**To: design team. Subject: kick-off, robot vacuum mop with self-cleaning dock**

We make small household appliances under contract, and several brands want a floor robot for homes where nobody wants to touch dust or a dirty mop. It vacuums and mops. Its dock charges it, empties its dust, washes and dries what it mops with, and refills its water.

We plan 60,000 sets a year. It is a mid-priced product: cost counts, but not ahead of reliability. Each brand must be able to change the look of the main visible faces without new working parts.

**Robot**
- Passes under furniture 110 mm high and through a 400 mm gap; at most 4.5 kg.
- Rated 27 W, three hours on one charge.
- Travels at 0.25 m/s or more and crosses 12 mm sills.
- At least 15 kPa of suction; holds 200 ml of dust.
- Mops to within 40 mm of a wall on at least one side, driving along it.
- Leaves carpet with 12 mm pile dry.
- Finds its way in dark rooms.

**Dock**
- At most 380 wide, 520 high and 510 mm deep with the robot in it; at most 7.5 kg empty.
- At least 3.5 l of clean water, 3 l of waste water and 3 l of dust.
- Everything the user fills, empties or rinses comes out without tools.
- Runs on 220 V from an NBR 14136 wall socket.

**Surroundings:** indoors, with wet floors, hair, grit, children and pets. Household safety to IEC 60335 applies, with mains and water in one housing.

Our plants cover presswork, machining, plastics, die casting, finishing, electronics and final assembly. Regular suppliers provide castings, forgings, rubber, textiles, wire goods, motors, pumps, batteries and sensors.

# The design

**What the limits turn into**

Three hours at 27 W is 81 Wh. A robot estimated at 3.9 kg puts up to 19 N on each of two driven wheels. The dock must fit 6.5 l of water and 3 l of dust around a robot in a 380 × 520 × 510 mm space.

**Fitting robot, water and dust into one footprint**

1. **Only the robot's rear enters the dock.** Housing it whole takes 350 mm for the robot, 97 for the machinery behind it and about 160 for a ramp: 607 mm against 510. So it backs in as far as its mops. The bay is 317 wide, and the tower 341 wide and 260 deep. The robot parks nose down by 5°, so the track stands about 24 mm high under the mops, which leaves room for a wash basin.

2. **The tanks stand on top.** Beside the bay, 6.5 l at 260 × 520 mm needs 48 mm of clear width, plus eight walls of 3 mm: 72 mm, where only 63 is left. On top, two tanks side by side lift straight out. With only the clean tank full, 4 kg sits 85 mm off the middle. The centre of mass moves 4 × 85 / 10.6 = 32 mm, well inside feet at 140 mm or more. The dust bag sits below the tanks, with its fan behind it, the pumps beside it and the electrics behind the bay.

**Scrubbing floors, sparing carpets**

3. **Two spinning pads.** A flat dragged cloth would need a moving scrubber in the dock. Spinning pads wash themselves on fixed ribs in a lift-out tray. They are 128 mm across on spindles 130 apart. Each presses with about 4 N: 0.25 kg of unit with a wet pad, plus 1.8 N of spring. Friction takes 4 N × 0.6 × 44 mm = 0.11 N m; the worm gear motor gives 0.15.

4. **The right pad swings out.** Fixed pads stop 46 mm from a wall. An arm turning 14.5° on a 50 mm radius moves the right one 10 mm outward. It needs 4 × 0.6 × 50 mm = 0.12 N m, and the drive is rated 0.3 at the pivot.

5. **The pads lift 15 mm.** Each motor rides on two guide rods, moved by an M4 screw of 0.7 mm lead that holds without a brake. Lifting takes about 2.5 N of weight and 3.1 N of spring against 13 N rated. To mop, the nut sinks under the carriage, which then floats 2.4 mm over uneven floors.

6. **A counterweight.** The mop units hang 98 mm behind the axle. Once lifted they pull the robot backward, so 158 g of steel sits 126 mm ahead.

**Sills and speed**

7. **Geared wheels on sprung arms.** Wheels of 70 mm on three 46:12 stages (56:1) turn at 82 rpm, which is 0.30 m/s. Rated torque is 0.32 N m, with a 0.6 peak, as a 12 mm sill takes 0.505 from a standstill. At the peak the last mesh carries 0.6 / 0.0161 = 37 N, or 37 / (4 × 0.7 × 0.3) = 44 MPa in the tooth root, against about 65 MPa at yield for acetal; how many such peaks the teeth stand has to be tested. The arms drop 26 mm, and a spring over each well keeps the tyre down. The battery cover's screw heads, 9.6 mm up, would catch on a narrow sill, so sloping skids flank them, 9.2 mm up.

**Picking dust up and passing it on**

8. **The roller follows the floor.** A rigid mount would hold the suction mouth at one height from the chassis. Instead, roller, gearbox and guard trail on two arms and ride on skids, 4.2 mm up and 2.4 down. The mouth stays 3 mm off the floor.

9. **A bag in the dock, not a cyclone.** A cyclone's cup must be tipped out by hand; a bag is thrown away with its dust. Its chamber leaves 194 × 131 × 139 mm = 3.5 l. At 20 kPa the front cover carries 0.2 × 0.1345 × 20,000 = 540 N, so it has ribs 10 mm high every 28 mm. One rib with its strip of skin sees about 18 MPa.

10. **The robot's port presses 0.9 mm into a foam seal.** The seal stands 11 mm over the track, so lifted pads pass above it.

**Keeping dirt out of the pumps and water off the mains**

11. **Dirty water never enters a pump.** An air pump evacuates the waste tank, which empties the basin down to the last few millimetres in its sump. The lift is 0.44 m, or 43 mbar; a relief valve opens at 80.

12. **Mains parts stay behind the frame's back wall.** Frame, lower body, rear cover, board cover, fan housing and dryer duct are flame-retardant ABS. The dock board has a hood open only downward. The heater stands above and 40 mm behind slots 2.5 mm wide. Holes in the base let leaks out. The plastic housing allows a two-core cord on a C18 inlet, provided that double or reinforced insulation parts the mains from the water and the charging contacts; the IEC 60335 test has to show it.

**Energy and navigation**

13. **Eight cells of 3.2 Ah: 14.4 V × 6.4 Ah = 92 Wh.** Cells of 2.6 Ah are cheaper, but give only 75 Wh, or 2.8 h. A third row of them, 19 mm deep, would run into the roller frame's pivots.

14. **A laser scanner on top.** A camera alone fails in the dark. The turret raises the robot from 80 to 98 mm, still under 110.

**Made at 60,000 a year**

- Shells, tanks and ducts: moulded ABS, with PC-ABS for the robot's skin and PC for the bin. Draft is mostly 0.5°, deep openings where steel shuts on steel lean 3°, and walls are mostly 2 to 3 mm.
- Gear cases: glass-filled nylon. Gears: mostly acetal, some nylon.
- Axles, guide rods and headed pins: cold headed steel. Mop stubs: sintered.
- Roller: extruded TPE, cut to length. Flat foam and rubber seals: die-cut.
- Springs: coiled. Charging contacts: stamped brass.
- Bought: motors, fans, pumps, heater, scanner, battery, sensors, filter, bag, screws, mains cord.

**Assembly and service**

- Robot: roller frame, battery and bottom cover go in from below. Wheel modules, bumper, wheel housings, mop units, fan, water tank, sensors and board follow from above. Twelve screws from below close the shell.
- Leads to wheels and mops have slack for their travel.
- Dock: the loaded frame stands on the base, then the upper shell goes on. The upper shell's hoses and leads are connected while the sides are open. The lower body then slides on from behind, and the rear cover closes it.
- Tanks, bag, tray, ramp, bin and pads come out by hand. The side brush has one screw, the battery cover four.

**Against the brief**

- Dock size: met, 350 × 465 × 462 mm with the robot in, soft bristles aside. The cord's connector sticks out at the back; 48 mm are left for it, so it is an angled one.
- Robot: met, 98 high and 350 wide. Turning on the spot, the extended pad sweeps a 387 mm circle.
- Mass: 3.9 and 6.6 kg estimated; to be weighed.
- Three hours at 27 W: met at that draw, 92 / 27 = 3.4 h. But the suction fan alone is rated 40 W, so it must run throttled. What suction that leaves has to be worked out, and the buyer has to be asked whether 15 kPa must last the three hours.
- Speed: met, 0.30 m/s.
- 12 mm sill: missed. On a narrow one the side brush's screw head, 4.2 mm up, scrapes. Its arms run only 7.6 mm up and reach 147 mm ahead of the axle, while the caster's fork starts to climb at 148, so an arm that points ahead strikes a broad sill too. The brush needs a hub and arm tips that slope; how the flanks of its arms pass the sill as they turn has to be worked out too. The wheels have the torque, even from a standstill: 19.1 N × 26.4 mm = 0.505 N m per wheel against 0.6. But the lugs must hook onto the sill, whose edge asks for a grip of 26.4 / (35 − 12) = 1.15, more than smooth rubber gives on most floors; to be tested, with and without a run-up. The port's rim and the cone of the chassis's gate, both 10.1 mm up, touch a narrow sill too; whether their steep flanks slide over it belongs in the same test. The model that follows doesn't have the changes for side brush, bin and basin yet, and all of them hold up its release.
- Suction: the fan is rated 20 kPa; the value at the floor is to be tested.
- Robot dust: missed. The bin has about 250 ml of room, but only about 150 below its inlet's rim; what it holds in use is to be tested. For 200 ml the rim must stand about 9 mm higher, which leaves 6 of the 15 mm under the lid. How clumps of hair get through there has to be worked out. The dust then covers nearly all of the filter; what this and the narrower gap under the lid cost in suction has to be tested.
- Wall: 36 mm on the right with the rim touching, so met only if the robot keeps within 4 mm of the wall. Whether the wall sensor can hold that is to be tested; if not, the arm must swing further. The price is a 12 mm strip between the pads while one is out.
- Dry carpet: 15 mm of lift, less what the wheels sink in; to be tested.
- Dark rooms: scanner fitted; to be tested.
- Water and dust: met. Clean 4.0 l, waste 3.3 l before its float lifts, bag 3.5 l.
- Tool-free emptying and rinsing: met for tanks, bag, tray, bin and pads; missed for the basin under the tray, which is fixed and has to be wiped in place. The tray must become a tub that lifts out with the sump's water; how the pick-up, the probe, both jets and both drain spouts, which all reach over the basin's rear edge, clear it has to be worked out.
- 220 V supply: met. The box holds a two-core cord with an NBR 14136 plug and an angled C17 connector for the C18 inlet.
- IEC 60335, pad washing and drying, dust emptying, refilling, and wear by hair and grit: to be tested.
- Brand looks: met. Top lid and front cover are separate pieces held by magnets; the dock's upper front, part of the shell that carries the tanks, changes by colour or print.
- Cost: not costed.
- Weak spot: the port's rim drags over its seal at every docking, so wear needs a test. The seal may also open when the pads go down, so the controller has the dust emptied only with them up.

design.py (build123d, millimetres) builds the pieces and their assembly, and ends with product, the parts list, where each made piece names the folder of its shop programs. Its other words: bodies: what moves as one, the first standing still; joins: how the copies of a body hold; joints: a tree, each at 0 in the pose drawn; stops: copies that meet at the end of a range; couples: gears, screws, belts and cables; followers: pushed along until they touch; springs: their two ends; cables: drawn only; order: each copy with the way it comes from, and how far; show: about six seconds of the product at work; bends: pressed aside as the other moves; yearly: how many are made in a year; spec: the ratings, loads, sizes and flows of such a product; drives: what moves each axis. Part 1 of 5:

FILE: design.py
"""Robot vacuum mop with its self-cleaning dock.

The dock is drawn in the product's frame, its back at y = 0. The robot is drawn in its own frame: the origin on the floor
under its centre, its front toward -y, its right side toward -x. ROBOT parks it in the dock.
"""
import math

from build123d import *


# ---------------------------------------------------------------- mouldings and screws
DRAFT = 0.5
SHUT_OFF = 3  # the lean of a window's edge, where a mould's halves shut on each other
WALL = 2.0
SKIN = 2.2  # walls that show
DOCK_SKIN, DOCK_WALL = 2.7, 3.0  # the dock's shells and tanks, and what carries them
COVE, DOCK_COVE = WALL / 2, DOCK_WALL / 2  # the radius of inside corners between walls
GATE_SUNK = 0.6  # the depth of a pocket for what is left of a gate
LARGE = dict(d=2.9, length=9.5, head=5.5, high=2.4, pilot=2.3, clear=3.4, boss=3.0)  # ST2.9 to ISO 7049
SMALL = dict(d=2.2, length=6.5, head=4.2, high=1.8, pilot=1.75, clear=2.6, boss=2.3)  # ST2.2 to ISO 7049
MAGNET_D, MAGNET_H = 6, 3
SIDES = (1, -1)  # left, right


def both(*points):
    """The points and their mirror images."""
    return [(side * x, y) for x, y in points for side in SIDES]


def polar(at, reach, angle):
    return at[0] + reach * math.cos(math.radians(angle)), at[1] + reach * math.sin(math.radians(angle))


def chain(start, *legs):
    """The shafts of a gear train, from its output to its motor: each leg is a centre distance and a direction."""
    points = [start]
    for reach, angle in legs:
        points.append(polar(points[-1], reach, angle))
    return points


# ---------------------------------------------------------------- robot, outside
PARK_Y, PARK_Z, PARK_TILT = -283, 15, 5
RIM_R, BODY_R, LID_R = 175, 173.5, 165
RIM_Z, RIM_TOP, BUMPER_TOP, LID_TOP, ROBOT_H = 21, 29, 79, 80, 98
SKIRT_Z = 22
BUMPER_END, SKIRT_START, SKIRT_CORNER = 2, 6, 7
PANE_W, PANE_H, PANE_R, PANE_Z = 63, 29, 4, 50
LIDAR = (0, -38)
CAP_R, CAP_H, POST_R, POST_D = 35.5, 6, 32.8, 4.2
POSTS = [polar(LIDAR, POST_R, -110 + 120 * k) for k in range(3)]
COLLAR_IN, COLLAR_OUT, COLLAR_TOP = 29.5, 36.5, 80.3
KEYS_Y, KEYS_W, KEYS_H = -123, 52, 17
BRUSH = (-105.5, -103)
BRUSH_ARMS, BRUSH_ARM_R, BRUSH_TIP = (205, 255), 44, (89, -20, 1.5)  # the tufts fan out flat, as the floor before the ramp bends them; their tips end short of the tyre

# ---------------------------------------------------------------- robot, chassis and shell
FLOOR, PLATE = 14, 21.6  # undersides of the pan and of the plate over the pads
FLOOR_TOP, PLATE_TOP = FLOOR + WALL, PLATE + WALL
PAN_FLAT_R, PAN_R, PLATE_R, PAN_END = 150, 162, 170.6, 53
DECK_TOP = LID_TOP - SKIN
DECK = DECK_TOP - SKIN
CHASSIS_GATE, GATE_CONE_R, GATE_CONE_LEAN = (-20, -52), 2.4, 30  # the sprue is cut off flush on a cone as low as the port's rim
TOWER_TOP = 45
TOWERS = both((31, -144), (130, -85), (66, -58), (156.5, 15), (120, 110), (62, 152))
LID_MAGNETS = [*both((72, -40)), (0, 148)]
LID_MAGNET_Z = 73
BATTERY, BATTERY_AT = (135, 38, 38), (24.5, -96)
BAY_TOP, PLUG_BAY = 53, (105, -110, -88)  # the room for the pack's plug: its end and its sides
COVER_SCREWS = [*both((43, -69.5)), (100, -81), (68, -122.5)]
BOARD_Z, BOARD_T = 59, 1.6
BOARD_OUTLINE = [(-43, -77), (122, -77), (122, -100), (78, -140), (-36, -140), (-40, -143.5), (-76, -143.5), (-99, -128), (-99, -108), (-43, -108)]
BOARD_SCREWS = [(-37, -83), (0, -110), (88, -83), (68, -112)]
BOARD_PROPS = [(-81, -121), (116, -92)]  # behind the outer plugs
SOCKETS = {"right wheel": (-21, -81.5), "right mop": (0, -81.5), "swing": (18, -81.5), "pump": (30, -81.5), "lidar": (41, -81.5), "speaker": (52, -81.5), "fan": (64, -82),
           "roller": (77, -81.5), "left mop": (107, -81.5), "left wheel": (107, -89), "left sensors": (111.5, -96.5), "battery": (96, -108), "charge": (88, -119),
           "front left": (36, -135.5), "obstacle sensor": (0, -135.5), "front right": (-30, -135.5), "right sensors": (-86, -125), "side brush": (-93, -113)}
KEY_SWITCHES, KEY_SWITCH_H, KEY_TRAVEL = both((KEYS_W / 4, KEYS_Y)), 5, 0.3
KEY_GAP, KEY_SPRING_Z = 0.8, (BOARD_Z + BOARD_T + 3.5, LID_TOP - 1.4)  # the gap over a switch takes up the tolerances of board and shell
LIDAR_SCREWS, LIDAR_Z = both((30, -13), (30, -63)), 58
CASTER, CASTER_TRAIL, CASTER_R, CASTER_WELL, CASTER_ROOF, CASTER_TOP = (0, -140), 8, 11, 20.4, 27.3, 40
CASTER_SKIRT = 17  # above a step of 15
THRUST_WASHER = (7.4, 11, 0.5)
CASTER_PIN = dict(d=3, length=19.8, head=5, high=1, knurl=(0.4, 2.4))
WEIGHT, WEIGHT_Y = (56, 15, 24), -126  # with the pads lifted it keeps the centre of mass ahead of the axle, and the caster on the floor
EYE_SCREWS, EYE_Z = both((14, -143)), 41
SENSOR_Z, SENSOR_EAR = 30, 11  # underside of the sensors' ears, and how far their screw stands from their middle
CLIFF_SENSORS = [((28.5, -156.5), 180), ((-28.5, -156.5), 0), ((155.5, -24), -90), ((-155.5, -24), -90)]  # the front pair looks down 24 ahead of the caster
SIDE_SENSORS = [((-159.3, 40), -75), ((0, 163), -90)]  # wall sensor, dock receiver
CARPET_SENSOR = ((20, -47), -90)
BUMP_SENSORS = [((47, -134), 90), ((-47, -134), 90)]
SPEAKER, SPEAKER_R = (0, -49), 10
BUMPER_TRAVEL, BUMPER_SWAY, BUMPER_FOOT = 3, 1.5, 23.8
BUMPER_GATE = (0, 2.4 - BODY_R)  # under the foot, where the rim covers it
BUMPER_GUIDES, GUIDE_TOP = both((47, -150)), 27.4
END_TONGUE_X, END_TONGUE_Y = 158, (-15.5, -7.5)  # at both ends of the bumper, between the pan's rim and a wheel housing
BUMPER_SPRING_X, BUMPER_SPRING_Y, BUMPER_SPRING_Z, BUMPER_SPRING_D = 65, (-155, -140), 28, 6
RIM_SCREWS = [polar((0, 0), 168.2, -90 + side * a) for a in (16, 52, 84) for side in SIDES]
WASHER_D, WIDE_WASHER_D, WASHER_T = 8, 10, 0.8
CONTACT_X, CONTACT_Y, CONTACT_Z, CONTACT_T, CONTACT_FOOT = 13, 169.6, 40, 0.5, 30
CONTACT_SCREWS = both((CONTACT_X, 164))
REFILL_Z, REFILL_D, REFILL_HOLE = 60, 5, 14

# ---------------------------------------------------------------- gearboxes
MODULE, PINION_Z, GEAR_Z, IDLER_Z, SHIFT, BACKLASH = 0.7, 12, 46, 24, 0.35, 0.14
FACE, PINION_FACE = 4, 5
LEVELS = (4.6, 9.2, 13.8)  # undersides of the wheels, from the motor's face
STAGE = MODULE * (PINION_Z + GEAR_Z) / 2
GEAR_ROOM, IDLER_ROOM, MOTOR_ROOM, CASE_WALL = 17.5, 10.2, 11.5, 1.9
CASE_DEEP, ROLLER_CASE_DEEP = 18.8, 13.8
PIN_D, PIN_FOOT, PIN_L, ROLLER_PIN_L = 2, 1.2, 20, 14
SHAFT_D, SHAFT_L, MOTOR_BOSS, MOTOR_PITCH = 2.3, 13.4, 10, 16  # the face of a 360 or 385 can motor
CAN_D, FLAT_CAN_D = 27.7, 32

# ---------------------------------------------------------------- wheel modules
WHEEL_R, WHEEL_W, WHEEL_X, HUB_R = 35, 18, 106, 30
ARM_X = 124.6
PIVOT, PIVOT_D, PIVOT_X, PIVOT_L = (-60, 20), 4, 105.5, 45
DROP = 24  # degrees; on the floor the arms lie against their upper stops while the pads are up
WHEEL_TRAIN = chain((0, WHEEL_R), (STAGE, 180), (STAGE, 185), (STAGE, 143))
WHEEL_MOTOR_TURN = 53
ARM_SCREWS = [(-65.2, 32.8), (-24, 57.2), (19.8, 29.5)]
AXLE_D, AXLE_END_D, AXLE_HEX, AXLE_HEAD = 5, 4, 9, 2.5
LUG, LUG_FOOT, LUG_R = (-67, 69), (-62, 54), 3  # it leans forward, so the spring stays over the housing's roof as the wheel drops
ANCHOR_Y, WHEEL_SPRING_D = 25, 8
WHEEL_SPRING_Y = (LUG[0] + LUG_R + 0.6, ANCHOR_Y - 2.6)  # the coils, between their hooks
SPRING_X = ARM_X + CASE_DEEP + WALL / 2
HOUSING = [(84.5, -73.5, 3), (150.3, -73.5, 7), (150.3, 40.5, 4), (102.5, 40.5, 4), (102.5, -30.4, 1), (84.5, -30.4, 3)]
HOUSING_Z, HOUSING_ROOF, WHEEL_ROOF = 24, 61.2, 72
HOUSING_SCREWS = [(154.5, -1), (116, -78), (80, -45)]
DROP_SWITCH, DROP_SWITCH_TRAVEL = (108, WHEEL_TRAIN[-1][0]), 1.2

# ---------------------------------------------------------------- brushes
BRUSH_CASE_Z, BRUSH_HEX, BRUSH_SHAFT_D, BRUSH_HUB_Z = 44.6, 5.5, 7, 7.6
BRUSH_TRAIN = chain((BRUSH[0], -BRUSH[1]), (STAGE, 33), (STAGE, -11), (STAGE, -75))  # seen from below
BRUSH_MOTOR_TURN = 15
BRUSH_COVER_SCREWS = [(-101, 81.5), (-77, 132.5), (-72, 77.5)]
BRUSH_MOUNTS = [(-127.5, -95), (-52, -74)]
ROLLER, ROLLER_R, ROLLER_X, ROLLER_HEX, CHAMBER_R = (-6, 20), 20.5, (-78, 79.8), 4, 21.5
MOUTH_Z, SCOOP_ANGLE, LIP_W, LIP_T = 3, 45, 12, 1  # the guard's underside, and the rubber strip on the scoop behind the roller
CHAMBER_X, CAP_JOURNAL = (-87, 81.8), 8
ROLLER_CASE_X = 84
ROLLER_TRAIN = chain(ROLLER, (MODULE * (PINION_Z + IDLER_Z) / 2, 90), (MODULE * ((GEAR_Z + IDLER_Z) / 2 - 2 * SHIFT), 77), (MODULE * (PINION_Z + IDLER_Z) / 2, 174))
ROLLER_MOTOR_TURN = 84
ROLLER_COVER_SCREWS = [(-26, 28.5), (14.3, 30), (10, 64.5)]
ROLLER_MOUNT, ROLLER_MOUNT_Z = (89, 19.9), 44
HOOK_X, HOOK_REACH, HOOK_CATCH = 55, 27.5, 22
FLOAT_PIVOT, FLOAT_PEG_R, FLOAT_ARM_X, FLOAT_ARM_W = (-60, 18), 3, 43, 5  # the roller's frame trails on two arms and rides on the floor
FLOAT_RISE, FLOAT_DROP = 4.5, 2.5  # degrees: at the roller 4.2 up and 2.4 down
FLOAT_ROOM = [(-102.4, 26.6), (-102.4, -30.3), (-84.4, -30.3), (-84.4, -36.9), (84.4, -36.9), (84.4, -30.3), (102.4, -30.3), (102.4, 26.6)]

# ---------------------------------------------------------------- air path
BIN_X, BIN_Y, BIN_STEP_Y = (-98, 80), (5.5, 56), 28.5
BIN_FLOOR, BIN_STEP, BIN_TOP, BIN_WALL = 25.6, 46.5, 75.4, 1.6
LATCH_Y, LATCH_Z = 42, BIN_TOP - 9
THROAT_W, THROAT_Y, THROAT_TOP = 35, (12.5, 23.5), 50
INLET_W, INLET_Y, INLET_TOP = 39, (7.4, 27.6), 60.5  # the bin's inlet, in which the throat slides
PORT_W, PORT_Y = 18, (30.3, 48.5)
OUTLET_W, OUTLET_Y = 15, (34.3, 45.8)  # passes all that the throat does
FILTER_W, FILTER_H, FILTER_T, FILTER_RIM = 54, 40, 10, 3.5
FILTER_Z, FILTER_SEAT, FILTER_BACK, FILTER_SEAL = BIN_TOP - FILTER_H, 62, 69, 2.5  # the seat and the back of its bay, and its seal as squeezed
DUCT_W, DUCT_Z = 28, 57  # the window from the bay to the duct
DUCT_BARS, DUCT_BAR, DUCT_BAR_PITCH = 6, (1.6, 4), 8  # with the bin out, bars in that window keep fingers from the fan
FAN, FAN_R, FAN_Z, FAN_TOP, DUCT_TOP, DUCT_FRONT = (0, 106), 34, 25.6, 55, 75, FILTER_BACK + 2.4
DUCT_SCREWS = both((39.5, 77))

# ---------------------------------------------------------------- mops and water
MOP, PAD_R, PAD_T, MOP_ARM, MOP_HEADING = (65, 98), 64, 4, 50, 60
MOP_LIFT, MOP_SWING, MOP_HEX, LIFT_LEAD = 15, 14.5, 8, 0.7
MOP_SINK, MOP_FLOAT = 1.2, 2.4  # to mop, the nut sinks under the carriage, which then floats: its weight and its spring press the pad with 4 N
MOP_PIVOT = polar((-MOP[0], MOP[1]), MOP_ARM, MOP_HEADING)
MOP_KEEPER = 20  # the screw in the arm's slot, from the spindle
MOP_ARM_TOP = 27.2
SECTOR_Z, SECTOR_ANGLES = 240, (165, 186)
SWING_MESH = 168  # on the arm, seen from its pivot
SWING_MOTOR = polar(MOP_PIVOT, MODULE * (SECTOR_Z + PINION_Z) / 2, MOP_HEADING + SWING_MESH)
SWING_MOTOR_Z, MICRO_PITCH, MICRO_ROOF = 33.2, 9, 1.4
GEARBOX_Z, GEARBOX_H, GEARBOX_W, GEARBOX_X = 31.5, 23.5, 32, (-14.5, 31.5)
GEARBOX_SCREWS = [(x, y) for x in (-8, 25) for y in (-9, 9)]
LIFT_SCREW, LIFT_MOTOR_Z, LIFT_NUT_Z, NUT_WAIST = (-23, 0), 49.5, GEARBOX_Z + GEARBOX_H, 6
RODS, ROD_D, ROD_Z, ROD_TOP, SLEEVE_Z = [(-10, 23.5), (-10, -23.5), (-20.5, 14.5)], 3, 24, 73, 33  # two guide the carriage, the third carries its spring
MOP_SPRING_Z = 41
STUB_Z, STUB_SHOULDER, STUB_TOP, STUB_BORE = 9.5, 19.2, 27.5, (6.05, 5.55)
WATER_GATE = (122, 68)
WATER_TANK = [(97, 44, 5), (160, 44, 5), (153, 68, 20), (133, 101, 8), (101, 101, 5), (97, 80, 20)]
WATER_TOP, WATER_PORT_Y = 70, 63
WATER_SCREWS = [(91, 50), (108, 107)]
DOSING_PUMP, DOSING_PUMP_Z = (-133, 66), 31
DRIP_HOLES, DRIP_RING, BARB_HOLE = [*both((99, 128)), (93, 87)], (27, 50), 4  # one over each pad, and the tank's overflow
WATER_PORTS, WATER_PORT_X = [(WATER_PORT_Y, PLATE_TOP + 6), (WATER_PORT_Y - 4.5, WATER_TOP - 6), (WATER_PORT_Y + 4.5, WATER_TOP - 4.5)], WATER_TANK[0][0] - 2.1  # out, in, overflow
WATER_PROBE, PROBE_D = (125, 68), 6
DOSING_PUMP_SCREWS = [(DOSING_PUMP[0], DOSING_PUMP[1] + side * 15) for side in SIDES]

# ---------------------------------------------------------------- dock, outside
DOCK_W, DOCK_H, DOCK_D, TOWER_D, FRONT_R, REAR_R = 341, 465, 460, 260, 67, 40
HALF = DOCK_W / 2
SEAM_Z, ARCH_Z, ARCH_R, SIDE_Y = 260, 275, 15, -188
COVER_Z, COVER_Y = 127, -195
CUT_Y, CUT_Z = -99, 357
LIGHT_W, LIGHT_H, LIGHT_Z = 20, 5, 290
BASE_Y, KERB_Y, BASE_TOP, KERB_W = -301, -203, 24, 16
TRACK_X, TRACK_PITCH, RAMP_R, GROOVE_W = (109, 158), 9.5, 44, 72
TANK_X, TANK_Y = (6.5, 164.5), (-256, -7.2)
TANK_LEDGE, TANK_RIM, TANK_INSET, RIB_PITCH = 441, 460, 3.5, 7
HANDLE_Z, HANDLE_Y, HANDLE_PIVOT, HANDLE_GAP, HANDLE_T, HANDLE_BAR = 444, -143, (-133, 452), 0.8, 2.6, 4.3

# ---------------------------------------------------------------- dock, inside
FOOT_GAP = 0.4
FEET = both((150, -282), (140, -30))
RAMP_PEGS = both((70, -311))
TRACK_END = PARK_Y + (BASE_TOP - PARK_Z) / math.tan(math.radians(PARK_TILT))  # where the track runs into the deck
BASIN_R, BASIN_Y, BASIN_REAR, BASIN_WALL, BASIN_COVE = 68, -185, -104, 2.2, 1.1
SHELF, DAM_TOP = -2.6, 30  # the basin's floor lies so far under the track, and drains into the sump; with its dam it holds 0.25 l
SUMP_X, SUMP_Z = (-90, -36), (7, 3.5)  # its floor falls toward the pick-up
DOCK_PORT_Y, PORT_BOSS = -245, 8  # the port's boss and the dam's front stand so far over the track
PORT_SEAL, PORT_SQUEEZE = 3, 0.9  # the lifted pads pass over the port's seal
PORT_RIM_Z, PORT_RIM_LEAN = PORT_BOSS + PORT_SEAL - PORT_SQUEEZE, 15  # a rim round the robot's port reaches down into that seal
CHANNEL_SCREWS, CHANNEL_SEAT = [(34.5, -227), (-19.5, -210.5), (71.5, -114), (13.5, -96)], 4.2
WEEP_HOLES = [(-135, -60), (-60, -30), (90, -50)]
RISER_X, RISER_R, RISER_DEEP, RISER_FOOT, INLET_Z = 50, 18, 30, BASE_TOP + 0.8, 235
FRAME_Y, BACK_Y, FRAME_HALF, BAY_HALF, BAY_ROOF = -190, -100, 165.6, 158.5, 129.5
FRAME_BACK, BACK = FRAME_Y + DOCK_WALL, BACK_Y + DOCK_WALL  # rear faces of the frame's plate and of its back wall
BAG_X, BAG_Z, BAG_R, BAG_MOUTH = (-100, 100), (132.5, 267), 3, -254.9
DOOR_RIB_H, DOOR_RIB_PITCH = 10, 28
POST_Y, POST_HALF, SIDE_PLAY = -193, 165.8, 0.8  # the play at each side takes up the scatter of both mouldings' widths
TONGUE_X, TONGUE_Z, TONGUE_L, TONGUE_ROOM = 168.4, (45, 215), 2.2, 0.6  # the lower body's front edges spring into grooves in the frame's posts
WELL_Z = 311
SHELL_GATE = (12, 1.4)  # on the upper shell's lower edge at the rear, flush with its inside
WELL_TOP = WELL_Z + DOCK_WALL
FRAME_FEET = both((162.3, -184.8), (140, -94.8))
FRAME_HEADS = both((140, -184.8), (55, -184.8))
COVER_MAGNETS = both((140, 170), (140, 240))
GUIDE_X, GUIDE_Z, GUIDE_T = 101, 96, 1.8  # shelves that centre the robot
WEB_X, WEB_T = 83, 3.2  # webs that carry the tanks
BLOWER, BLOWER_R, BLOWER_L = (-36, 200), 50, 78
BLOWER_SCREWS = [polar(BLOWER, BLOWER_R + 9, 45 + 90 * k) for k in range(4)]
RISER_SCREWS = [(RISER_X + side * (RISER_R + 7), z) for z in (75, 200) for side in SIDES]
HATCH_HALF, HATCH_Z, HATCH_CUP = 112, (30, 240), -62
HATCH_SCREWS = [*both((100, 40)), (-96, 137), (84, 140), (-96, 228), (84, 228), (-22, 120)]
INLET, INLET_EARS = (60, 85), (20, 0)
DOCK_BOARD, DOCK_BOARD_SIZE, STANDOFF = (-100, 87), (110, 74), 5
DOCK_BOARD_SCREWS = [(a * (DOCK_BOARD_SIZE[0] / 2 - 5), b * (DOCK_BOARD_SIZE[1] / 2 - 5)) for a in SIDES for b in SIDES]
HOOD_X, HOOD_Z, HOOD_Y, HOOD_SCREWS = (-159.5, -40.5), (48, 128.5), -63, [(-35, 106), (-142, 42)]  # the board's cover
DOCK_SOCKETS = {"mains": (-41, 18), "blower": (-22, 30), "heater": (-22, -30), "supply mains": (-41, -14), "supply": (10, -31), "contacts": (24, -31), "dryer": (36, -31),
                "clean pump": (10, 31), "valve": (22, 31), "waste pump": (34, 31), "probe": (48, 21), "floats": (47, 14), "lamp": (48, -12), "beacon": (46.5, -19.5)}
# bought units on the frame: centre, and the screws' distance above and below it, or to each side
SUPPLY, SUPPLY_EARS = (120, 88), (0, 36)
HEATER, HEATER_EARS, HEATER_Y = (-5, 61), (30, 0), -58
LOUVRE, LOUVRE_SLOT, DRYER_ROOF = (HEATER[0], 39.5), (2.5, 15), HEATER[1] - 11  # no test pin passes a slot, and the heater stands above and 40 behind them
CLEAN_PUMP, CLEAN_PUMP_EARS = (127, 240), (0, 24)
WATER_VALVE, WATER_VALVE_EARS = (127, 170), (0, 18)
WASTE_PUMP, WASTE_PUMP_EARS = (-137, 220), (0, 38)
JETS, SPOUTS = both((80, 33.5)), [(-112, 35), (-124, 35)]  # the spouts lead the air pump's exhaust and the tank well's drain into the basin
DRAIN, DRAIN_Y, BASIN_PROBE, FLOOD_Z = (-66, 38.5), -111, (-48, 36), 17
HOSE, WASTE_HOSE = (4, 6), (8, 11)  # bore and outside of the silicone hoses
HOSE_STRETCH = 0.7  # a barb is so much thicker than its hose's bore
TANK_Z = WELL_TOP + 3
TANK_FLOOR = TANK_Z + DOCK_SKIN
LID_GAP = 2.2  # for the seal, between a lid's skirt and its tank
TANK_PORTS = [(125, -150), (-125, -150), (-125, -70)]  # clean water out, waste water in, air out
WELL_DRAIN, SPIGOT_L, RELIEF = (0, -60), 14, (-60, -70)
STANDPIPE_TOP = TANK_LEDGE + 4
LEVEL_SWITCH, REED_OFFSET, STALK_L = (71, -140), 10, 120  # the reed under the clean tank lies off its float's axis, where the field runs along it
FLOATS = [(LEVEL_SWITCH[0] + REED_OFFSET, LEVEL_SWITCH[1], TANK_FLOOR), (-26, -140, 410)]  # clean tank empty, waste tank full
FLOAT_H, FLOAT_TRAVEL = 14, 15
FLOAT_POSTS = [(x, y, z + FLOAT_H + FLOAT_TRAVEL) for x, y, z in FLOATS]
PILLAR, PILLAR_TOP = (0, FLOATS[1][1]), 436  # between the tanks; the waste float's switch stands in it
LEVEL_SCREWS = [(x - SENSOR_EAR, y) for x, y in (LEVEL_SWITCH, PILLAR)]
HANDLE_PIN = dict(d=4, length=6.8, head=6, high=0.8, knurl=(3, 6.2))

ROBOT = Location((0, PARK_Y, PARK_Z), (PARK_TILT, 0, 0))
FLIP = Rot(180, 0, 0)


# ================================================================ outlines
def disc(r, at=(0, 0)):
    return Face(Wire.make_circle(r, Plane((*at, 0))))


def outline(points, grow=0.0):
    """A polygon through (x, y) or (x, y, corner radius), grown all round."""
    corners = [(Vector(*p[:2]), p[2] if len(p) > 2 else 0) for p in points]
    if sum(a.cross(b).Z for (a, _), (b, _) in zip(corners, corners[1:] + corners[:1])) < 0:
        corners.reverse()
    runs = []
    for k, (p, r) in enumerate(corners):
        a, b = (p - corners[k - 1][0]).normalized(), (corners[(k + 1) % len(corners)][0] - p).normalized()
        turn = math.atan2(a.cross(b).Z, a.dot(b))
        out = Vector(a.Y + b.Y, -a.X - b.X).normalized()
        p += out * (grow / math.cos(turn / 2))
        r = max(r + grow * math.copysign(1, turn), 0.4) if r else 0
        leg, rise = r * math.tan(abs(turn) / 2), r * (1 / math.cos(turn / 2) - 1)
        runs.append((p - a * leg, p - out * math.copysign(rise, turn), p + b * leg, r))
    edges = []
    for (start, middle, end, r), following in zip(runs, runs[1:] + runs[:1]):
        if r:
            edges.append(Edge.make_three_point_arc(start, middle, end))
        if (following[0] - end).length > 1e-6:
            edges.append(Edge.make_line(end, following[0]))
    return Face(Wire(edges))


def rect(x0, x1, y0, y1, r=0, grow=0.0):
    return outline([(x0, y0, r), (x1, y0, r), (x1, y1, r), (x0, y1, r)], grow)


def tile(w, h, at=(0, 0), r=0, turn=0):
    return Pos(*at) * Rot(0, 0, turn) * rect(-w / 2, w / 2, -h / 2, h / 2, r)


def hexagon(across, at=(0, 0)):
    return outline([polar(at, across / math.sqrt(3), 60 * k) for k in range(6)])


def d_shape(d, across):
    """A shaft with one flat."""
    return disc(d / 2) & rect(-d, across - d / 2, -d, d)


def hull(*circles):
    """The band round circles, each (centre, radius)."""
    outer = [max(circles, key=lambda c: Vector(c[0]).dot(Vector(polar((0, 0), 1, a + 0.3))) + c[1]) for a in range(360)]
    outer = [c for k, c in enumerate(outer) if c != outer[k - 1]]
    pairs = list(zip(outer, outer[1:] + outer[:1]))
    normals = [math.degrees(math.atan2(q[1] - p[1], q[0] - p[0]) - math.acos((r - s) / math.dist(p, q))) for (p, r), (q, s) in pairs]
    edges = []
    for k, ((p, r), (q, s)) in enumerate(pairs):
        start, sweep = normals[k - 1], (normals[k] - normals[k - 1]) % 360
        edges.append(Edge.make_three_point_arc(*(polar(p, r, start + sweep * f) for f in (0, 0.5, 1))))
        edges.append(Edge.make_line(polar(p, r, normals[k]), polar(q, s, normals[k])))
    return Face(Wire(edges))


def flanks(teeth, shift, numbers):
    """Edges of the numbered involute teeth, 20 degrees; tooth 0 stands on +x."""
    pitch, pressure = MODULE * teeth / 2, math.radians(20)
    base, tip, root = pitch * math.cos(pressure), pitch + MODULE * (0.95 + shift), pitch - MODULE * (1.25 - shift)
    involute = lambda r: math.tan(a := math.acos(min(base / r, 1))) - a
    thick = MODULE * (math.pi / 2 + 2 * shift * math.tan(pressure)) - BACKLASH / 2
    half = lambda r: math.degrees(thick / 2 / pitch + involute(pitch) - involute(r))
    edges = []
    for k in numbers:
        at = lambda r, side, k=k: polar((0, 0), r, k * 360 / teeth + side * half(r))
        edges += [Edge.make_three_point_arc(at(root, -1), at((root + tip) / 2, -1), at(tip, -1)), Edge.make_line(at(tip, -1), at(tip, 1)),
                  Edge.make_three_point_arc(at(tip, 1), at((root + tip) / 2, 1), at(root, 1)), Edge.make_line(at(root, 1), at(root, -1, k + 1))]
    return edges


def gear(teeth):
    return Face(Wire(flanks(teeth, SHIFT if teeth == PINION_Z else -SHIFT, range(teeth))))


def ears(points, r, toward):
    """Lugs round screws, each reaching toward a point of the piece."""
    return [hull((p, r), (tuple(Vector(p) + (Vector(toward) - Vector(p)).normalized() * 1.6 * r)[:2], r + 0.3)) for p in points]


# ================================================================ features
ACROSS = {"z": (Plane.XY, 1), "x": (Plane.YZ, 1), "y": (Plane.XZ, -1)}  # outlines are (x, y), (y, z) and (x, z)


def creases(solid, where, inside=True, least=1):
    """The sharp inside or outside corners, from the least length on, whose middle lies where that says."""
    sides, found = {}, []
    for face in solid.faces():
        for edge in face.edges():
            sides.setdefault(edge, []).append(face)
    for edge, faces in sides.items():
        if edge.length > least and where(at := edge @ 0.5):
            a, b = faces[0].normal_at(at), faces[-1].normal_at(at)
            if a.dot(b) < 0.85 and solid.solid().is_inside(at + (a - b) * 0.02) == inside:
                found.append(edge)
    return found


def level(z):
    return lambda p: abs(p.Z - z) < 0.01


def rounded(solid, r, where, inside=False):
    return solid.solid().fillet(r, creases(solid, where, inside, 0))


def flared(wall, plate, r):
    """A wall with the fillet that joins it to a plate."""
    return (rounded(wall + plate, r, lambda p: plate.distance_to(p) < 0.01, True) - plate + wall).solid()


def prisms(outlines, start, end, lean=DRAFT, axis="z", edge=0, root=None):
    """Outlines, drawn at start and extruded to end; the sides lean in on the way. edge: a radius round the end; root: the face that they rise from, and the fillet there."""
    plane, sign = ACROSS[axis]
    way, solids = Vector(0, 0, sign * (end - start)), []
    for face in [f for o in (outlines if isinstance(outlines, list) else [outlines]) for f in o.faces()]:
        solid = Solid.extrude(face, way)
        if lean:
            sides = [f for f in solid.faces() if f.bounding_box(optimal=False).size.Z > way.length / 2]
            solid = solid.draft(sides, Plane((0, 0, 0), z_dir=way), lean)
        if edge:
            solid = rounded(solid, edge, level(way.Z))
        if root:
            solid = flared(solid, Solid.extrude(tile(900, 900), (0, 0, sign * (root[0] - start))), root[1])
        solids.append(plane.location * Pos(0, 0, sign * start) * solid)
    return solids


def prism(*words, **more):
    return prisms(*words, **more)[0]


def turned(points, at=(0, 0)):
    """An outline of (radius, height) turned about an upright axis."""
    return Pos(*at) * Solid.revolve(Plane.XZ * outline(points), 360, Axis.Z)


def pad(*words, **more):
    add(prisms(*words, **more))


def pocket(*words, **more):
    add(prisms(*words, **more), mode=Mode.SUBTRACT)


OPENINGS = []  # in the pieces built so far: there a mould's steel meets steel


def opening(solids):
    """A cut that goes right through a wall."""
    OPENINGS.extend(solids)
    add(solids, mode=Mode.SUBTRACT)


def trim(solid):
    """Keeps what lies inside the solid."""
    OPENINGS.append(solid)
    add(solid, mode=Mode.INTERSECT)


def window(*words, **more):
    opening(prisms(*words, **more))


def bores(points, d, start, end, axis="z"):
    pocket([disc(d / 2, p) for p in points], start, end, 0, axis)


def holes(points, d, start, end, axis="z"):
    window([disc(d / 2, p) for p in points], start, end, 0, axis)


def taper(height, lean=DRAFT):
    return abs(height) * math.tan(math.radians(lean))


def posts(points, r, root, top, axis="z"):
    pad([disc(r + taper(top - root), p) for p in points], root, top, axis=axis)


def pilots(points, screw, mouth, floor, axis="z"):
    pocket([disc(screw["pilot"] / 2 + 0.03, p) for p in points], mouth, floor, axis=axis)


def bosses(points, screw, root, top, axis="z", deep=None):
    """Screw bosses with their pilot holes."""
    posts(points, screw["boss"], root, top, axis)
    pilots(points, screw, top, top - math.copysign(deep or screw["length"] - 0.5, top - root), axis)


def heading(p, q):
    return math.degrees(math.atan2(q[1] - p[1], q[0] - p[0]))


def pair(at, apart, turn):
    return [polar(at, side * apart / 2, turn) for side in SIDES]


def sensor_screw(sensor):
    return polar(sensor[0], SENSOR_EAR, sensor[1])


def unit_screws(at, reach):
    return [(at[0] + side * reach[0], at[1] + side * reach[1]) for side in SIDES]


def parked(x, y, z):
    """A point of the robot, in the product's frame."""
    return tuple((ROBOT * Pos(x, y, z)).position)


# ================================================================ robot: skin
def keys_outline(grow=0.0):
    return hull(*((p, KEYS_H / 2 + grow) for p in both(((KEYS_W - KEYS_H) / 2, KEYS_Y))))


def bin_outline(grow=0.0, front=BIN_Y[0]):
    return rect(*BIN_X, front, BIN_Y[1], 5, grow)


def bin_plan(grow=0.0):
    """The bin with the filter's bay."""
    (x0, x1), (y0, y1), bay = BIN_X, BIN_Y, FILTER_W + 0.6 + BIN_WALL
    return outline([(x0, y0, 5), (x1, y0, 5), (x1, y1, 5), (bay, y1, 3), (bay, FILTER_BACK, 5), (-bay, FILTER_BACK, 5), (-bay, y1, 3), (x0, y1, 5)], grow)


SHELL_TOP_R = BODY_R - taper(DECK_TOP - SKIRT_Z)


def skirt_corner():
    """Seen from the side: what the rounding takes from the skirt's lower front corner."""
    return tile(16, 16, (SKIRT_START, SKIRT_Z)) - rect(SKIRT_START - 0.3, 30, SKIRT_Z - 0.3, 50, SKIRT_CORNER)


def make_robot_shell():
    inner = BODY_R - SKIN
    with BuildPart() as shell:
        add(turned([(0, DECK), (inner - taper(DECK - SKIRT_Z), DECK, 0.8), (inner, SKIRT_Z), (BODY_R, SKIRT_Z), (SHELL_TOP_R, DECK_TOP, 0.5), (0, DECK_TOP)]))
        pad((disc(LID_R + 1) - disc(LID_R - 2.4)) & rect(-200, 200, -200, SKIRT_START), DECK + 0.5, 66, root=(DECK, COVE))  # lip behind the bumper
        window(rect(-200, 200, -200, SKIRT_START) - disc(LID_R - 0.9), SKIRT_Z - 1, LID_TOP + 2)
        for side in SIDES:
            pocket(skirt_corner(), side * (inner - 2), side * (BODY_R + 1), 0, "x")
        # collar round the lidar, which carries the turret cap
        pad(disc(COLLAR_OUT, LIDAR), DECK_TOP - 0.5, COLLAR_TOP)
        pocket(disc(COLLAR_OUT - 1.8, LIDAR) - disc(COLLAR_IN + 1.8, LIDAR) - [disc(3, p) for p in POSTS], DECK, COLLAR_TOP - 1.8)
        window(disc(COLLAR_IN, LIDAR), DECK - 1, COLLAR_TOP + 1)
        holes(POSTS, SMALL["clear"], DECK - 1, COLLAR_TOP + 1)
        window([bin_plan(0.8), keys_outline(0.3)], DECK - 1, DECK_TOP + 1)
        posts(LID_MAGNETS, 6.2, DECK + 0.5, LID_MAGNET_Z - MAGNET_H - 1.5)
        pocket([disc(4.7, p) for p in LID_MAGNETS], DECK_TOP, LID_MAGNET_Z)
        bores(LID_MAGNETS, MAGNET_D + 0.06, LID_MAGNET_Z, LID_MAGNET_Z - MAGNET_H)
        bosses(TOWERS, LARGE, DECK + 0.5, TOWER_TOP, deep=14)
        pad(tile(34, 24, (0, LID_R + 3), 5) & disc(inner + 0.5), DECK_TOP, 70)  # a finger gets under the lid here
        pocket(tile(30, 24, (0, LID_R + 5), 3), LID_TOP + 1, 70 + WALL)
        # rear wall: contacts, dock receiver, refill port and exhaust slots
        window([*(tile(10, 11, (x, CONTACT_Z), 2) for x in (CONTACT_X, -CONTACT_X)), tile(7, 7, (0, SENSOR_Z - 3), 1.5), disc(REFILL_HOLE / 2, (0, REFILL_Z))],
               BODY_R + 1, inner - 3, axis="y")
        window([tile(34, 2.4, (side * 92, 38 + 5 * k), 1) for side in SIDES for k in range(6)], 158, 128, axis="y")
        window(tile(11, 7, (SIDE_SENSORS[0][0][1] + 1, SENSOR_Z - 3), 1.5), -BODY_R, -163, axis="x")
    return shell.part


def make_top_lid():
    with BuildPart() as lid:
        add(turned([(0, DECK_TOP), (LID_R, DECK_TOP), (LID_R, LID_TOP, 1), (0, LID_TOP)]))
        brim = turned([(LID_R - 3, DECK_TOP), (SHELL_TOP_R, DECK_TOP), (SHELL_TOP_R - 0.1, LID_TOP - 0.5, 0.8), (LID_R, LID_TOP), (LID_R - 3, LID_TOP)])
        add(brim & prism(rect(-200, 200, SKIRT_START - 0.4, 200), DECK_TOP - 1, LID_TOP + 1))  # behind the bumper the lid reaches out over the skirt
        opening([turned([(0, DECK), (38, DECK), (38, DECK_TOP + 0.8), (40.5, LID_TOP), (40.5, LID_TOP + 1), (0, LID_TOP + 1)], LIDAR)])
        window(keys_outline(0.3), DECK, LID_TOP + 1)
        posts(LID_MAGNETS, 4.4, DECK_TOP + 0.5, LID_MAGNET_Z)
        bores(LID_MAGNETS, MAGNET_D + 0.06, LID_MAGNET_Z, LID_MAGNET_Z + MAGNET_H)
    return lid.part


def make_turret_cap():
    with BuildPart() as cap:
        add(turned([(0, ROBOT_H - WALL), (CAP_R - WALL - 0.1, ROBOT_H - WALL), (CAP_R - WALL, ROBOT_H - CAP_H), (CAP_R, ROBOT_H - CAP_H),
                    (CAP_R - 0.1, ROBOT_H, 1.2), (0, ROBOT_H)], LIDAR))
        posts(POSTS, POST_D / 2, ROBOT_H - 1, COLLAR_TOP)
        pilots(POSTS, SMALL, COLLAR_TOP, COLLAR_TOP + 7)
    return cap.part


def make_key():
    """One half of the pad, about the pad's middle."""
    top, foot = LID_TOP + 0.2, DECK - 1.3
    half = lambda grow, gap: Pos(0, -KEYS_Y) * keys_outline(grow) & rect(gap, KEYS_W, -KEYS_H, KEYS_H)
    with BuildPart() as key:
        pad(half(0, 0.2), DECK - 0.5, top)
        pad(half(1.8, 0.2), foot, DECK)  # flange under the deck
        pocket(half(-1.4, 1.6), foot, KEY_SPRING_Z[1], edge=0.7)
        posts([(KEYS_W / 4, 0)], 1.6, top - 1, BOARD_Z + BOARD_T + KEY_SWITCH_H + KEY_GAP)
    return key.part


def make_bumper():
    inner, (spring_end, _) = BODY_R - 3.3, BUMPER_SPRING_Y
    with BuildPart() as bumper:
        add(turned([(inner - 0.8, BUMPER_FOOT), (BODY_R, BUMPER_FOOT), (BODY_R - taper(56), BUMPER_TOP, 1.6), (inner + taper(56), BUMPER_TOP, 0.5),
                    (inner, BUMPER_FOOT + WALL), (inner - 0.8, BUMPER_FOOT + WALL)]))
        pocket(rect(-200, 200, BUMPER_END - 0.5, 200), BUMPER_TOP + 1, BUMPER_FOOT - 1)
        # tongues that slide on the chassis, the front two each with a flag for its switch, and seats for the springs
        pad([rect(x - 7.5, x + 7.5, -180, y + 7, 1.5) & disc(inner + 1) for x, y in BUMPER_GUIDES], BUMPER_FOOT, GUIDE_TOP - 0.2)
        pad([rect(side * END_TONGUE_X, side * 180, *END_TONGUE_Y, 1.5) & disc(inner + 1) for side in SIDES], BUMPER_FOOT, HOUSING_Z + 3.7)
        pad([tile(1.6, 6.5, (x, y + 8.5)) for x, y in BUMPER_GUIDES], BUMPER_FOOT, SENSOR_Z - 1)
        # the slots end in a V: the springs centre the bumper in it, and a push on its flank drives it back into the switches
        vee = [(0, -0.15), *both((BUMPER_SWAY, -0.15 - BUMPER_SWAY), (BUMPER_SWAY, 0.15 - BUMPER_TRAVEL))]
        window([Pos(*p) * hull(*((q, 2.75) for q in vee)) for p in BUMPER_GUIDES], GUIDE_TOP + 0.5, BUMPER_FOOT - 1, 0)
        seats = [side * BUMPER_SPRING_X for side in SIDES]
        pad([rect(x - 1.6, x + 1.6, -180, spring_end) & disc(inner + 1) for x in seats], BUMPER_FOOT, BUMPER_SPRING_Z + 4)
        pad([tile(3, 4, (x, spring_end + 1)) for x in seats], BUMPER_SPRING_Z - 1.2, BUMPER_SPRING_Z + 1.2)
        window([rect(x - 2.4, x + 2.4, spring_end + 0.02, spring_end + 4) for x in seats], BUMPER_FOOT - 1, BUMPER_SPRING_Z - 1.2, 0)
        posts(RIM_SCREWS, SMALL["boss"] + 0.2, BUMPER_FOOT, BUMPER_FOOT + 7)
        pilots(RIM_SCREWS, SMALL, BUMPER_FOOT, BUMPER_FOOT + 5.5)
        window(tile(PANE_W + 0.2, PANE_H + 0.2, (0, PANE_Z), PANE_R), -BODY_R - 1, -165, axis="y")
    return bumper.part


def make_bumper_rim():
    with BuildPart() as rim:
        add(turned([(BODY_R - 4.1, RIM_Z + 0.8), (BODY_R - 3, RIM_Z), (RIM_R, RIM_Z, 0.8), (RIM_R - 0.1, RIM_TOP, 0.5), (BODY_R + 0.15, RIM_TOP),
                    (BODY_R + 0.05, BUMPER_FOOT), (BODY_R - 4.1, BUMPER_FOOT)]))
        pocket(rect(-200, 200, BUMPER_END - 5, 200), RIM_TOP + 1, RIM_Z - 1)
        pad([disc(2.7, p) for p in RIM_SCREWS], RIM_Z + 0.8, BUMPER_FOOT)
        bores(RIM_SCREWS, SMALL["head"] + 0.8, RIM_Z - 1, RIM_Z + 0.8)
        holes(RIM_SCREWS, SMALL["clear"] + 0.4, RIM_Z, BUMPER_FOOT + 1)
        pocket(rect(-4, 4, 0.2 - BODY_R, 6 - BODY_R, 1), BUMPER_FOOT, BUMPER_FOOT - GATE_SUNK, SHUT_OFF)  # for what is left of the bumper's gate
    return rim.part


def make_front_window():
    face, back = BODY_R - 0.4, BODY_R - 3.3 + taper(PANE_Z - BUMPER_FOOT - WALL)
    cone = lambda r: turned([(0, PANE_Z - 30), (r - taper(30), PANE_Z - 30), (r + taper(30), PANE_Z + 30), (0, PANE_Z + 30)])
    with BuildPart() as pane:
        add(prism(tile(PANE_W, PANE_H, (0, PANE_Z), PANE_R), -165, -BODY_R - 1, axis="y") & prism(disc(face), 20, 80, 0))
        add(prism(tile(PANE_W + 5, PANE_H + 5, (0, PANE_Z), PANE_R + 2), -160, -BODY_R, axis="y") & cone(back))  # welding flange
        opening([cone(back - 1.4) & prism(tile(PANE_W + 8, PANE_H + 8, (0, PANE_Z)), -155, -BODY_R, SHUT_OFF, "y")])
        add(prism(tile(PANE_W - 3, PANE_H - 3, (0, PANE_Z), PANE_R - 1.5), -160, -BODY_R, axis="y") & prism(disc(face - 1.8), 20, 80, 0), mode=Mode.SUBTRACT)
    return pane.part


def make_side_brush():
    """About its shaft."""
    with BuildPart() as brush:
        pad(disc(11), BRUSH_HUB_Z, FLOOR - 0.8)
        pad(disc(11), BRUSH_HUB_Z, BRUSH_HUB_Z - 1.6)
        pad([Rot(0, 0, a) * hull(((8, 0), 3.2), ((BRUSH_ARM_R - 2.2, 0), 2.2)) for a in BRUSH_ARMS], BRUSH_HUB_Z, 11.6)
        pocket([Rot(0, 0, a) * rect(BRUSH_ARM_R - 8, BRUSH_ARM_R + 1, -0.8, 0.8) for a in BRUSH_ARMS], 12, 8.7, 0)
        pocket(disc(9.2) - disc(5), FLOOR, BRUSH_HUB_Z)
        pocket(hexagon(BRUSH_HEX + 0.15), FLOOR, BRUSH_HUB_Z)
        holes([(0, 0)], SMALL["clear"], BRUSH_HUB_Z + 1, BRUSH_HUB_Z - 3)
    return brush.part


def make_bristle_tuft():
    """A bundle of filaments, drawn as one strand"""
    (x, y, z), root = BRUSH_TIP, BRUSH_ARM_R
    path = [(root, 0, 10.1), (root + 0.35 * (x - root), 0.14 * y, 7.2), (root + 0.7 * (x - root), 0.52 * y, 3.9), (x, y, z)]
    with BuildPart() as tuft:
        loft([Plane(p, x_dir=(0, 1, 0), z_dir=(1, 0, 0)) * tile(*size) for p, size in zip(path, ((1.6, 2.8), (2.8, 1.9), (4.4, 1.2), (6, 0.7)))])
        pad(tile(1.6, 2.8, (0, 10.1)), root, root - 8, 0, "x")
    return tuft.part


# ================================================================ dock: skin
def plan(grow=0.0, front=-TOWER_D):
    return outline([(-HALF, front, FRONT_R), (HALF, front, FRONT_R), (HALF, 0, REAR_R), (-HALF, 0, REAR_R)], grow)


def sideways(points, half=HALF + 20):
    """A side view, extruded across the dock."""
    return prism(outline(points), -half, half, 0, "x")


def light_outline(grow=0.0):
    return hull(*((p, LIGHT_H / 2 + grow) for p in both(((LIGHT_W - LIGHT_H) / 2, LIGHT_Z))))

def make_upper_shell():
    front = -TOWER_D - 10
    with BuildPart() as shell:
        pad(plan(), SEAM_Z - 1, DOCK_H + 1, 0)
        add(sideways([(front, ARCH_Z), (SIDE_Y + 0.6, ARCH_Z, ARCH_R - 1), (SIDE_Y + 1, SEAM_Z), (10, SEAM_Z), (10, CUT_Z), (CUT_Y + 0.5, CUT_Z, ARCH_R),
                      (CUT_Y - 0.5, DOCK_H, ARCH_R), (front, DOCK_H)]), mode=Mode.INTERSECT)
        pocket(plan(-WALL), DOCK_H + 1, WELL_TOP)
        pocket(plan(-DOCK_SKIN), SEAM_Z - 1, WELL_Z)
        window(light_outline(0.1), -TOWER_D - 1, -TOWER_D + 4, axis="y")
        # floor of the tank well: rails for the tanks, ribs below, ports and screws
        pad([tile(2, 170, (side * x, -130)) for side in SIDES for x in (25, 95)] + [tile(2, 60, (side * 148, -80)) for side in SIDES], WELL_TOP - 0.5, TANK_Z)
        rim = tank_outline(-TANK_INSET + 1.4) - tank_outline(-TANK_INSET - 0.6)  # locates a tank's foot
        rim -= tile(30, 12, WELL_DRAIN)  # a spill runs out here to the drain
        pad([rim, rim.mirror(Plane.YZ)], WELL_TOP - 0.5, TANK_Z + 8)
        pad([disc(4.8, p) - disc(3.2, p) for p in FRAME_HEADS], WELL_TOP - 0.5, TANK_Z - 0.3)  # keep it from the screws
        pad([tile(1.6, 150, (x, -90)) for x in (-90, -30, 30, 90)] + [tile(1.6, 55, (x, -222)) for x in (-90, -30, 30, 90)], WELL_Z + 0.5, WELL_Z - 8)
        pad([tile(240, 1.6, (0, FRAME_Y - 1.2))], WELL_Z + 0.5, WELL_Z - 6)
        pocket(tile(14, 4, (0, FRAME_Y + 1.8)), WELL_Z, WELL_Z + GATE_SUNK, 0)  # for what is left of the frame's gate
        pad(tile(13.6, 30, PILLAR, 3), WELL_TOP - 0.5, PILLAR_TOP)
        pocket(tile(9.4, 25.8, PILLAR, 1.6), WELL_Z, PILLAR_TOP - WALL)
        bosses(LEVEL_SCREWS, SMALL, WELL_Z + 0.5, WELL_Z - 6)
        for port, (bore, _) in zip([*TANK_PORTS, WELL_DRAIN], (HOSE, WASTE_HOSE, HOSE, HOSE)):  # spigots for the hoses
            posts([port], (bore + HOSE_STRETCH) / 2, WELL_Z + 0.5, WELL_Z - SPIGOT_L)
            window(disc(bore / 2 - 0.4, port), WELL_TOP + 1, WELL_Z - SPIGOT_L - 1)
        holes(FRAME_HEADS, LARGE["clear"], WELL_TOP + 1, WELL_Z - 1)
    return shell.part


def hatch_outline(grow=0.0):
    return rect(-HATCH_HALF, HATCH_HALF, *HATCH_Z, 8, grow)


def side_edge(z):
    """The front edge of the lower body's side walls, which leans for the mould."""
    return SIDE_Y - 1.1 + 2.1 * (z - BASE_TOP) / (SEAM_Z - 0.3 - BASE_TOP)


def tongue(side, heights, reach, deep):
    """Ahead of a side wall's edge, from within out to that reach."""
    edge = outline([(side_edge(z) + y, z) for z, y in ((heights[1], -deep), (heights[1], 2), (heights[0], 2), (heights[0], -deep))])
    return prism(edge, side * BAY_HALF, side * reach, 0, "x")


def lower_room():
    """Inside the lower body; it narrows from both ends to the middle."""
    return [prism(plan(-DOCK_SKIN, BASE_Y - 30), start, SEAM_Z / 2) for start in (-1, SEAM_Z + 1)]


def make_lower_body():
    top = SEAM_Z - 0.3
    with BuildPart() as body:
        pad(plan(0, BASE_Y), -1, SEAM_Z + 1, 0)
        add(sideways([(KERB_Y - 0.15, FOOT_GAP), (20, FOOT_GAP), (20, top), (side_edge(top), top), (side_edge(BASE_TOP), BASE_TOP, ARCH_R - 2), (KERB_Y + 0.1, BASE_TOP)]), mode=Mode.INTERSECT)
        add([tongue(side, TONGUE_Z, TONGUE_X, TONGUE_L) for side in SIDES])
        add(lower_room(), mode=Mode.SUBTRACT)
        pocket(tile(*(size + 1 for size in SHELL_GATE), (0, SHELL_GATE[1] / 2 - DOCK_SKIN)), top, top - GATE_SUNK, SHUT_OFF)  # for what is left of the upper shell's gate
        relief = tile(34, 2 * GATE_SUNK, (0, HATCH_Z[0] - 4))  # for what is left of the rear cover's gate
        window(hatch_outline(4.2) + relief, 1, -1, axis="y")  # rebate and opening for the rear cover
        window(hatch_outline(0.2), 1, -5, axis="y")
    return body.part


def make_front_cover():
    top, back = ARCH_Z - 0.8, COVER_Y
    hollow = prism(plan(-DOCK_SKIN), COVER_Z - 2, DOCK_H + 1, 0)
    with BuildPart() as cover:
        pad(plan(), COVER_Z - 2, ARCH_Z + 2, 0)
        room = hollow & sideways([(-TOWER_D, COVER_Z + 2.4), (back + 2, COVER_Z + 1.7), (back + 2, DOCK_H), (-TOWER_D, DOCK_H)])
        trim(sideways([(-TOWER_D - 5, COVER_Z + 0.5), (back, COVER_Z - 0.2, 2), (back, top + 0.3, 9), (-TOWER_D - 5, top - 0.4)]) + room)
        opening([room])
        # sockets for the magnets, and lugs that rest on the bag chamber
        inside = prism(plan(-1), COVER_Z, top, 0)
        add([s & inside for s in prisms([disc(4.9, p) for p in COVER_MAGNETS], -TOWER_D, back - 1, axis="y")])
        bores(COVER_MAGNETS, MAGNET_D + 0.06, back, back - 1 - MAGNET_H, "y")
        add([s & hollow for s in prisms([disc(2.7, p) for p in COVER_MAGNETS], back, -TOWER_D, axis="y")], mode=Mode.SUBTRACT)
        pad([tile(1.6, 2.6, (x, BAG_Z[1] + 4)) for x in (-70, 70)] + [tile(2.6, 1.6, (x, z)) for x in (BAG_X[0] - 4, BAG_X[1] + 4) for z in (160, 240)], -TOWER_D + 1, -TOWER_D + 16, axis="y")
        # ribs against the suction, whose ends also prop the chamber's mouth
        middle, (wide, high) = sum(BAG_Z) / 2, (b - a - 3 for a, b in (BAG_X, BAG_Z))
        ribs = [tile(1.6, high, (DOOR_RIB_PITCH * k, middle)) for k in range(-3, 4)] + [tile(wide, 1.6, (0, middle + DOOR_RIB_PITCH * k)) for k in (-1, 0, 1)]
        pad(ribs, -TOWER_D + 1, -TOWER_D + DOCK_SKIN + DOOR_RIB_H, axis="y")
    return cover.part


def make_light_pipe():
    with BuildPart() as pipe:
        pad(light_outline(), -TOWER_D + 3.1, -TOWER_D, axis="y")
        pad(light_outline(2), -TOWER_D + 3, -TOWER_D + 4.4, axis="y")
        posts([(0, LIGHT_Z)], 2.8, -TOWER_D + 4, -TOWER_D + 9, "y")
        bores([(0, LIGHT_Z)], 3.1, -TOWER_D + 9, -TOWER_D + 4.4, "y")
    return pipe.part


def track_z(y):
    """The plane that the parked robot stands on."""
    return PARK_Z + (y - PARK_Y) * math.tan(math.radians(PARK_TILT))


def over_track(lift):
    """All that lies more than lift above that plane."""
    return ROBOT * prism(tile(600, 600), lift, 100, 0)


def ramp_z(y):
    return 2 + (track_z(BASE_Y) - 2) * (y + DOCK_D) / (BASE_Y + DOCK_D)


def make_ramp():
    back, front = BASE_Y - 0.3, -DOCK_D
    shape = [(-HALF, front, RAMP_R), (HALF, front, RAMP_R), (HALF, back, 0.6), (-HALF, back, 0.6)]
    under = lambda drop: sideways([(front - 5, -9), (back + 5, -9), (back + 5, ramp_z(back + 5) - drop), (front - 5, ramp_z(front - 5) - drop)])
    groove = lambda grow: outline([(-GROOVE_W / 2 - 8, front - 9), (GROOVE_W / 2 + 8, front - 9), (24, front + 18, 30), (24, front + 75, 20),
                                   (-24, front + 75, 20), (-24, front + 18, 30)], grow)
    with BuildPart() as ramp:
        pad(outline(shape), 0, 20)
        add(under(0), mode=Mode.INTERSECT)
        add(prism(groove(2), 8, 1, 15) & over_track(0), mode=Mode.SUBTRACT)
        ribs = [tile(TRACK_X[1] - TRACK_X[0], 2.4, (side * sum(TRACK_X) / 2, front + 11 + TRACK_PITCH * k), 0.9) & outline(shape, -4) for side in SIDES for k in range(16)]
        add([s for rib in ribs for z in [ramp_z(rib.center().Y)] for s in prisms(rib, z - 0.4, z + 0.8, 20)])
        # hollow underside with its webs, and sockets for the base's pegs
        spans = [(-12, 12)] + [(side * a, side * b) for side in SIDES for a, b in ((14, 60), (62, 104), (106, 120), (122, HALF - 3))]
        bays = [(rect(*span, front + 24, back - SKIN, 2) & outline(shape, -2)) - groove(4.4) for span in spans]
        add([s & under(DOCK_WALL) for s in prisms(bays, -1, 20)], mode=Mode.SUBTRACT)
        posts(RAMP_PEGS, 4.3, ramp_z(RAMP_PEGS[0][1]) - 1.2, FOOT_GAP + WALL)
        bores(RAMP_PEGS, 5.6, 0, 9)
        window([tile(13, 5, (x, back - 1)) for x, _ in RAMP_PEGS], -1, FOOT_GAP + WALL)
    return ramp.part


def basin_outline(grow=0.0):
    x, r, front, notch, back = MOP[0] + BASIN_R, BASIN_R - 2, BASIN_Y - BASIN_R, PORT_W + 4.3, DOCK_PORT_Y + 13.9  # the notch goes round the port's boss
    return outline([(-x, front, r), (-notch, front), (-notch, back, 6.3), (notch, back, 6.3), (notch, front), (x, front, r), (x, BASIN_REAR, 6), (-x, BASIN_REAR, 6)], grow)


def basin_form(grow):
    """The room for the water, or with grow its walls too."""
    front, top = BASIN_Y - BASIN_R - 5, DAM_TOP + 10
    floor = sideways([(front, SUMP_Z[0] - grow), (BASIN_REAR + 5, SUMP_Z[1] - grow), (BASIN_REAR + 5, top), (front, top)])
    sump = prism(rect(*SUMP_X, front - 10, 0, 0, grow), top, 0, 1) & floor
    form = prism(basin_outline(grow + 0.3), top, 0, 1) & (over_track(SHELF - grow) + sump)
    if grow:
        return rounded(rounded(form, BASIN_COVE, lambda p: SUMP_X[0] - 5 < p.X < SUMP_X[1] + 5 and p.Z < DAM_TOP, True), grow + BASIN_COVE, lambda p: p.Z < SUMP_Z[0] - grow)
    return rounded(form, BASIN_COVE, lambda p: p.Z < DAM_TOP)


def channel_outline(grow=0.0):
    return hull(((0, DOCK_PORT_Y + 2), 21 + grow), ((RISER_X, BACK + RISER_DEEP / 2 + 1), 24 + grow))


def base_form(inset):
    """The base as a solid, or with inset the room under its skin."""
    gap, bottom = DOCK_SKIN + 0.7, FOOT_GAP - bool(inset)
    inner = HALF - gap
    shape = [(-HALF, BASE_Y, 0.6), (HALF, BASE_Y, 0.6), (HALF, KERB_Y - 0.4), (inner, KERB_Y - 0.4), (inner, -gap, REAR_R - gap), (-inner, -gap, REAR_R - gap), (-inner, KERB_Y - 0.4), (-HALF, KERB_Y - 0.4)]
    kerb = [(BASE_Y - 5, -5), (5, -5), (5, BASE_TOP - inset), (KERB_Y - 20, BASE_TOP - inset, 200), (BASE_Y + 33, BASE_TOP - 1.5 - inset, 30),
            (BASE_Y + 9, track_z(BASE_Y + 9) - 0.3 - inset, 20), (BASE_Y - 5, track_z(BASE_Y - 5) - 0.3 - inset)]
    track = prism(rect(-HALF + KERB_W - 3, HALF - KERB_W + 3, BASE_Y - 20, KERB_Y + 40, 0, inset), BASE_TOP + 2, 5, 20) & over_track(-inset)
    return (prism(outline(shape, -inset * 0.85), bottom, BASE_TOP + 1) & sideways(kerb)) - track
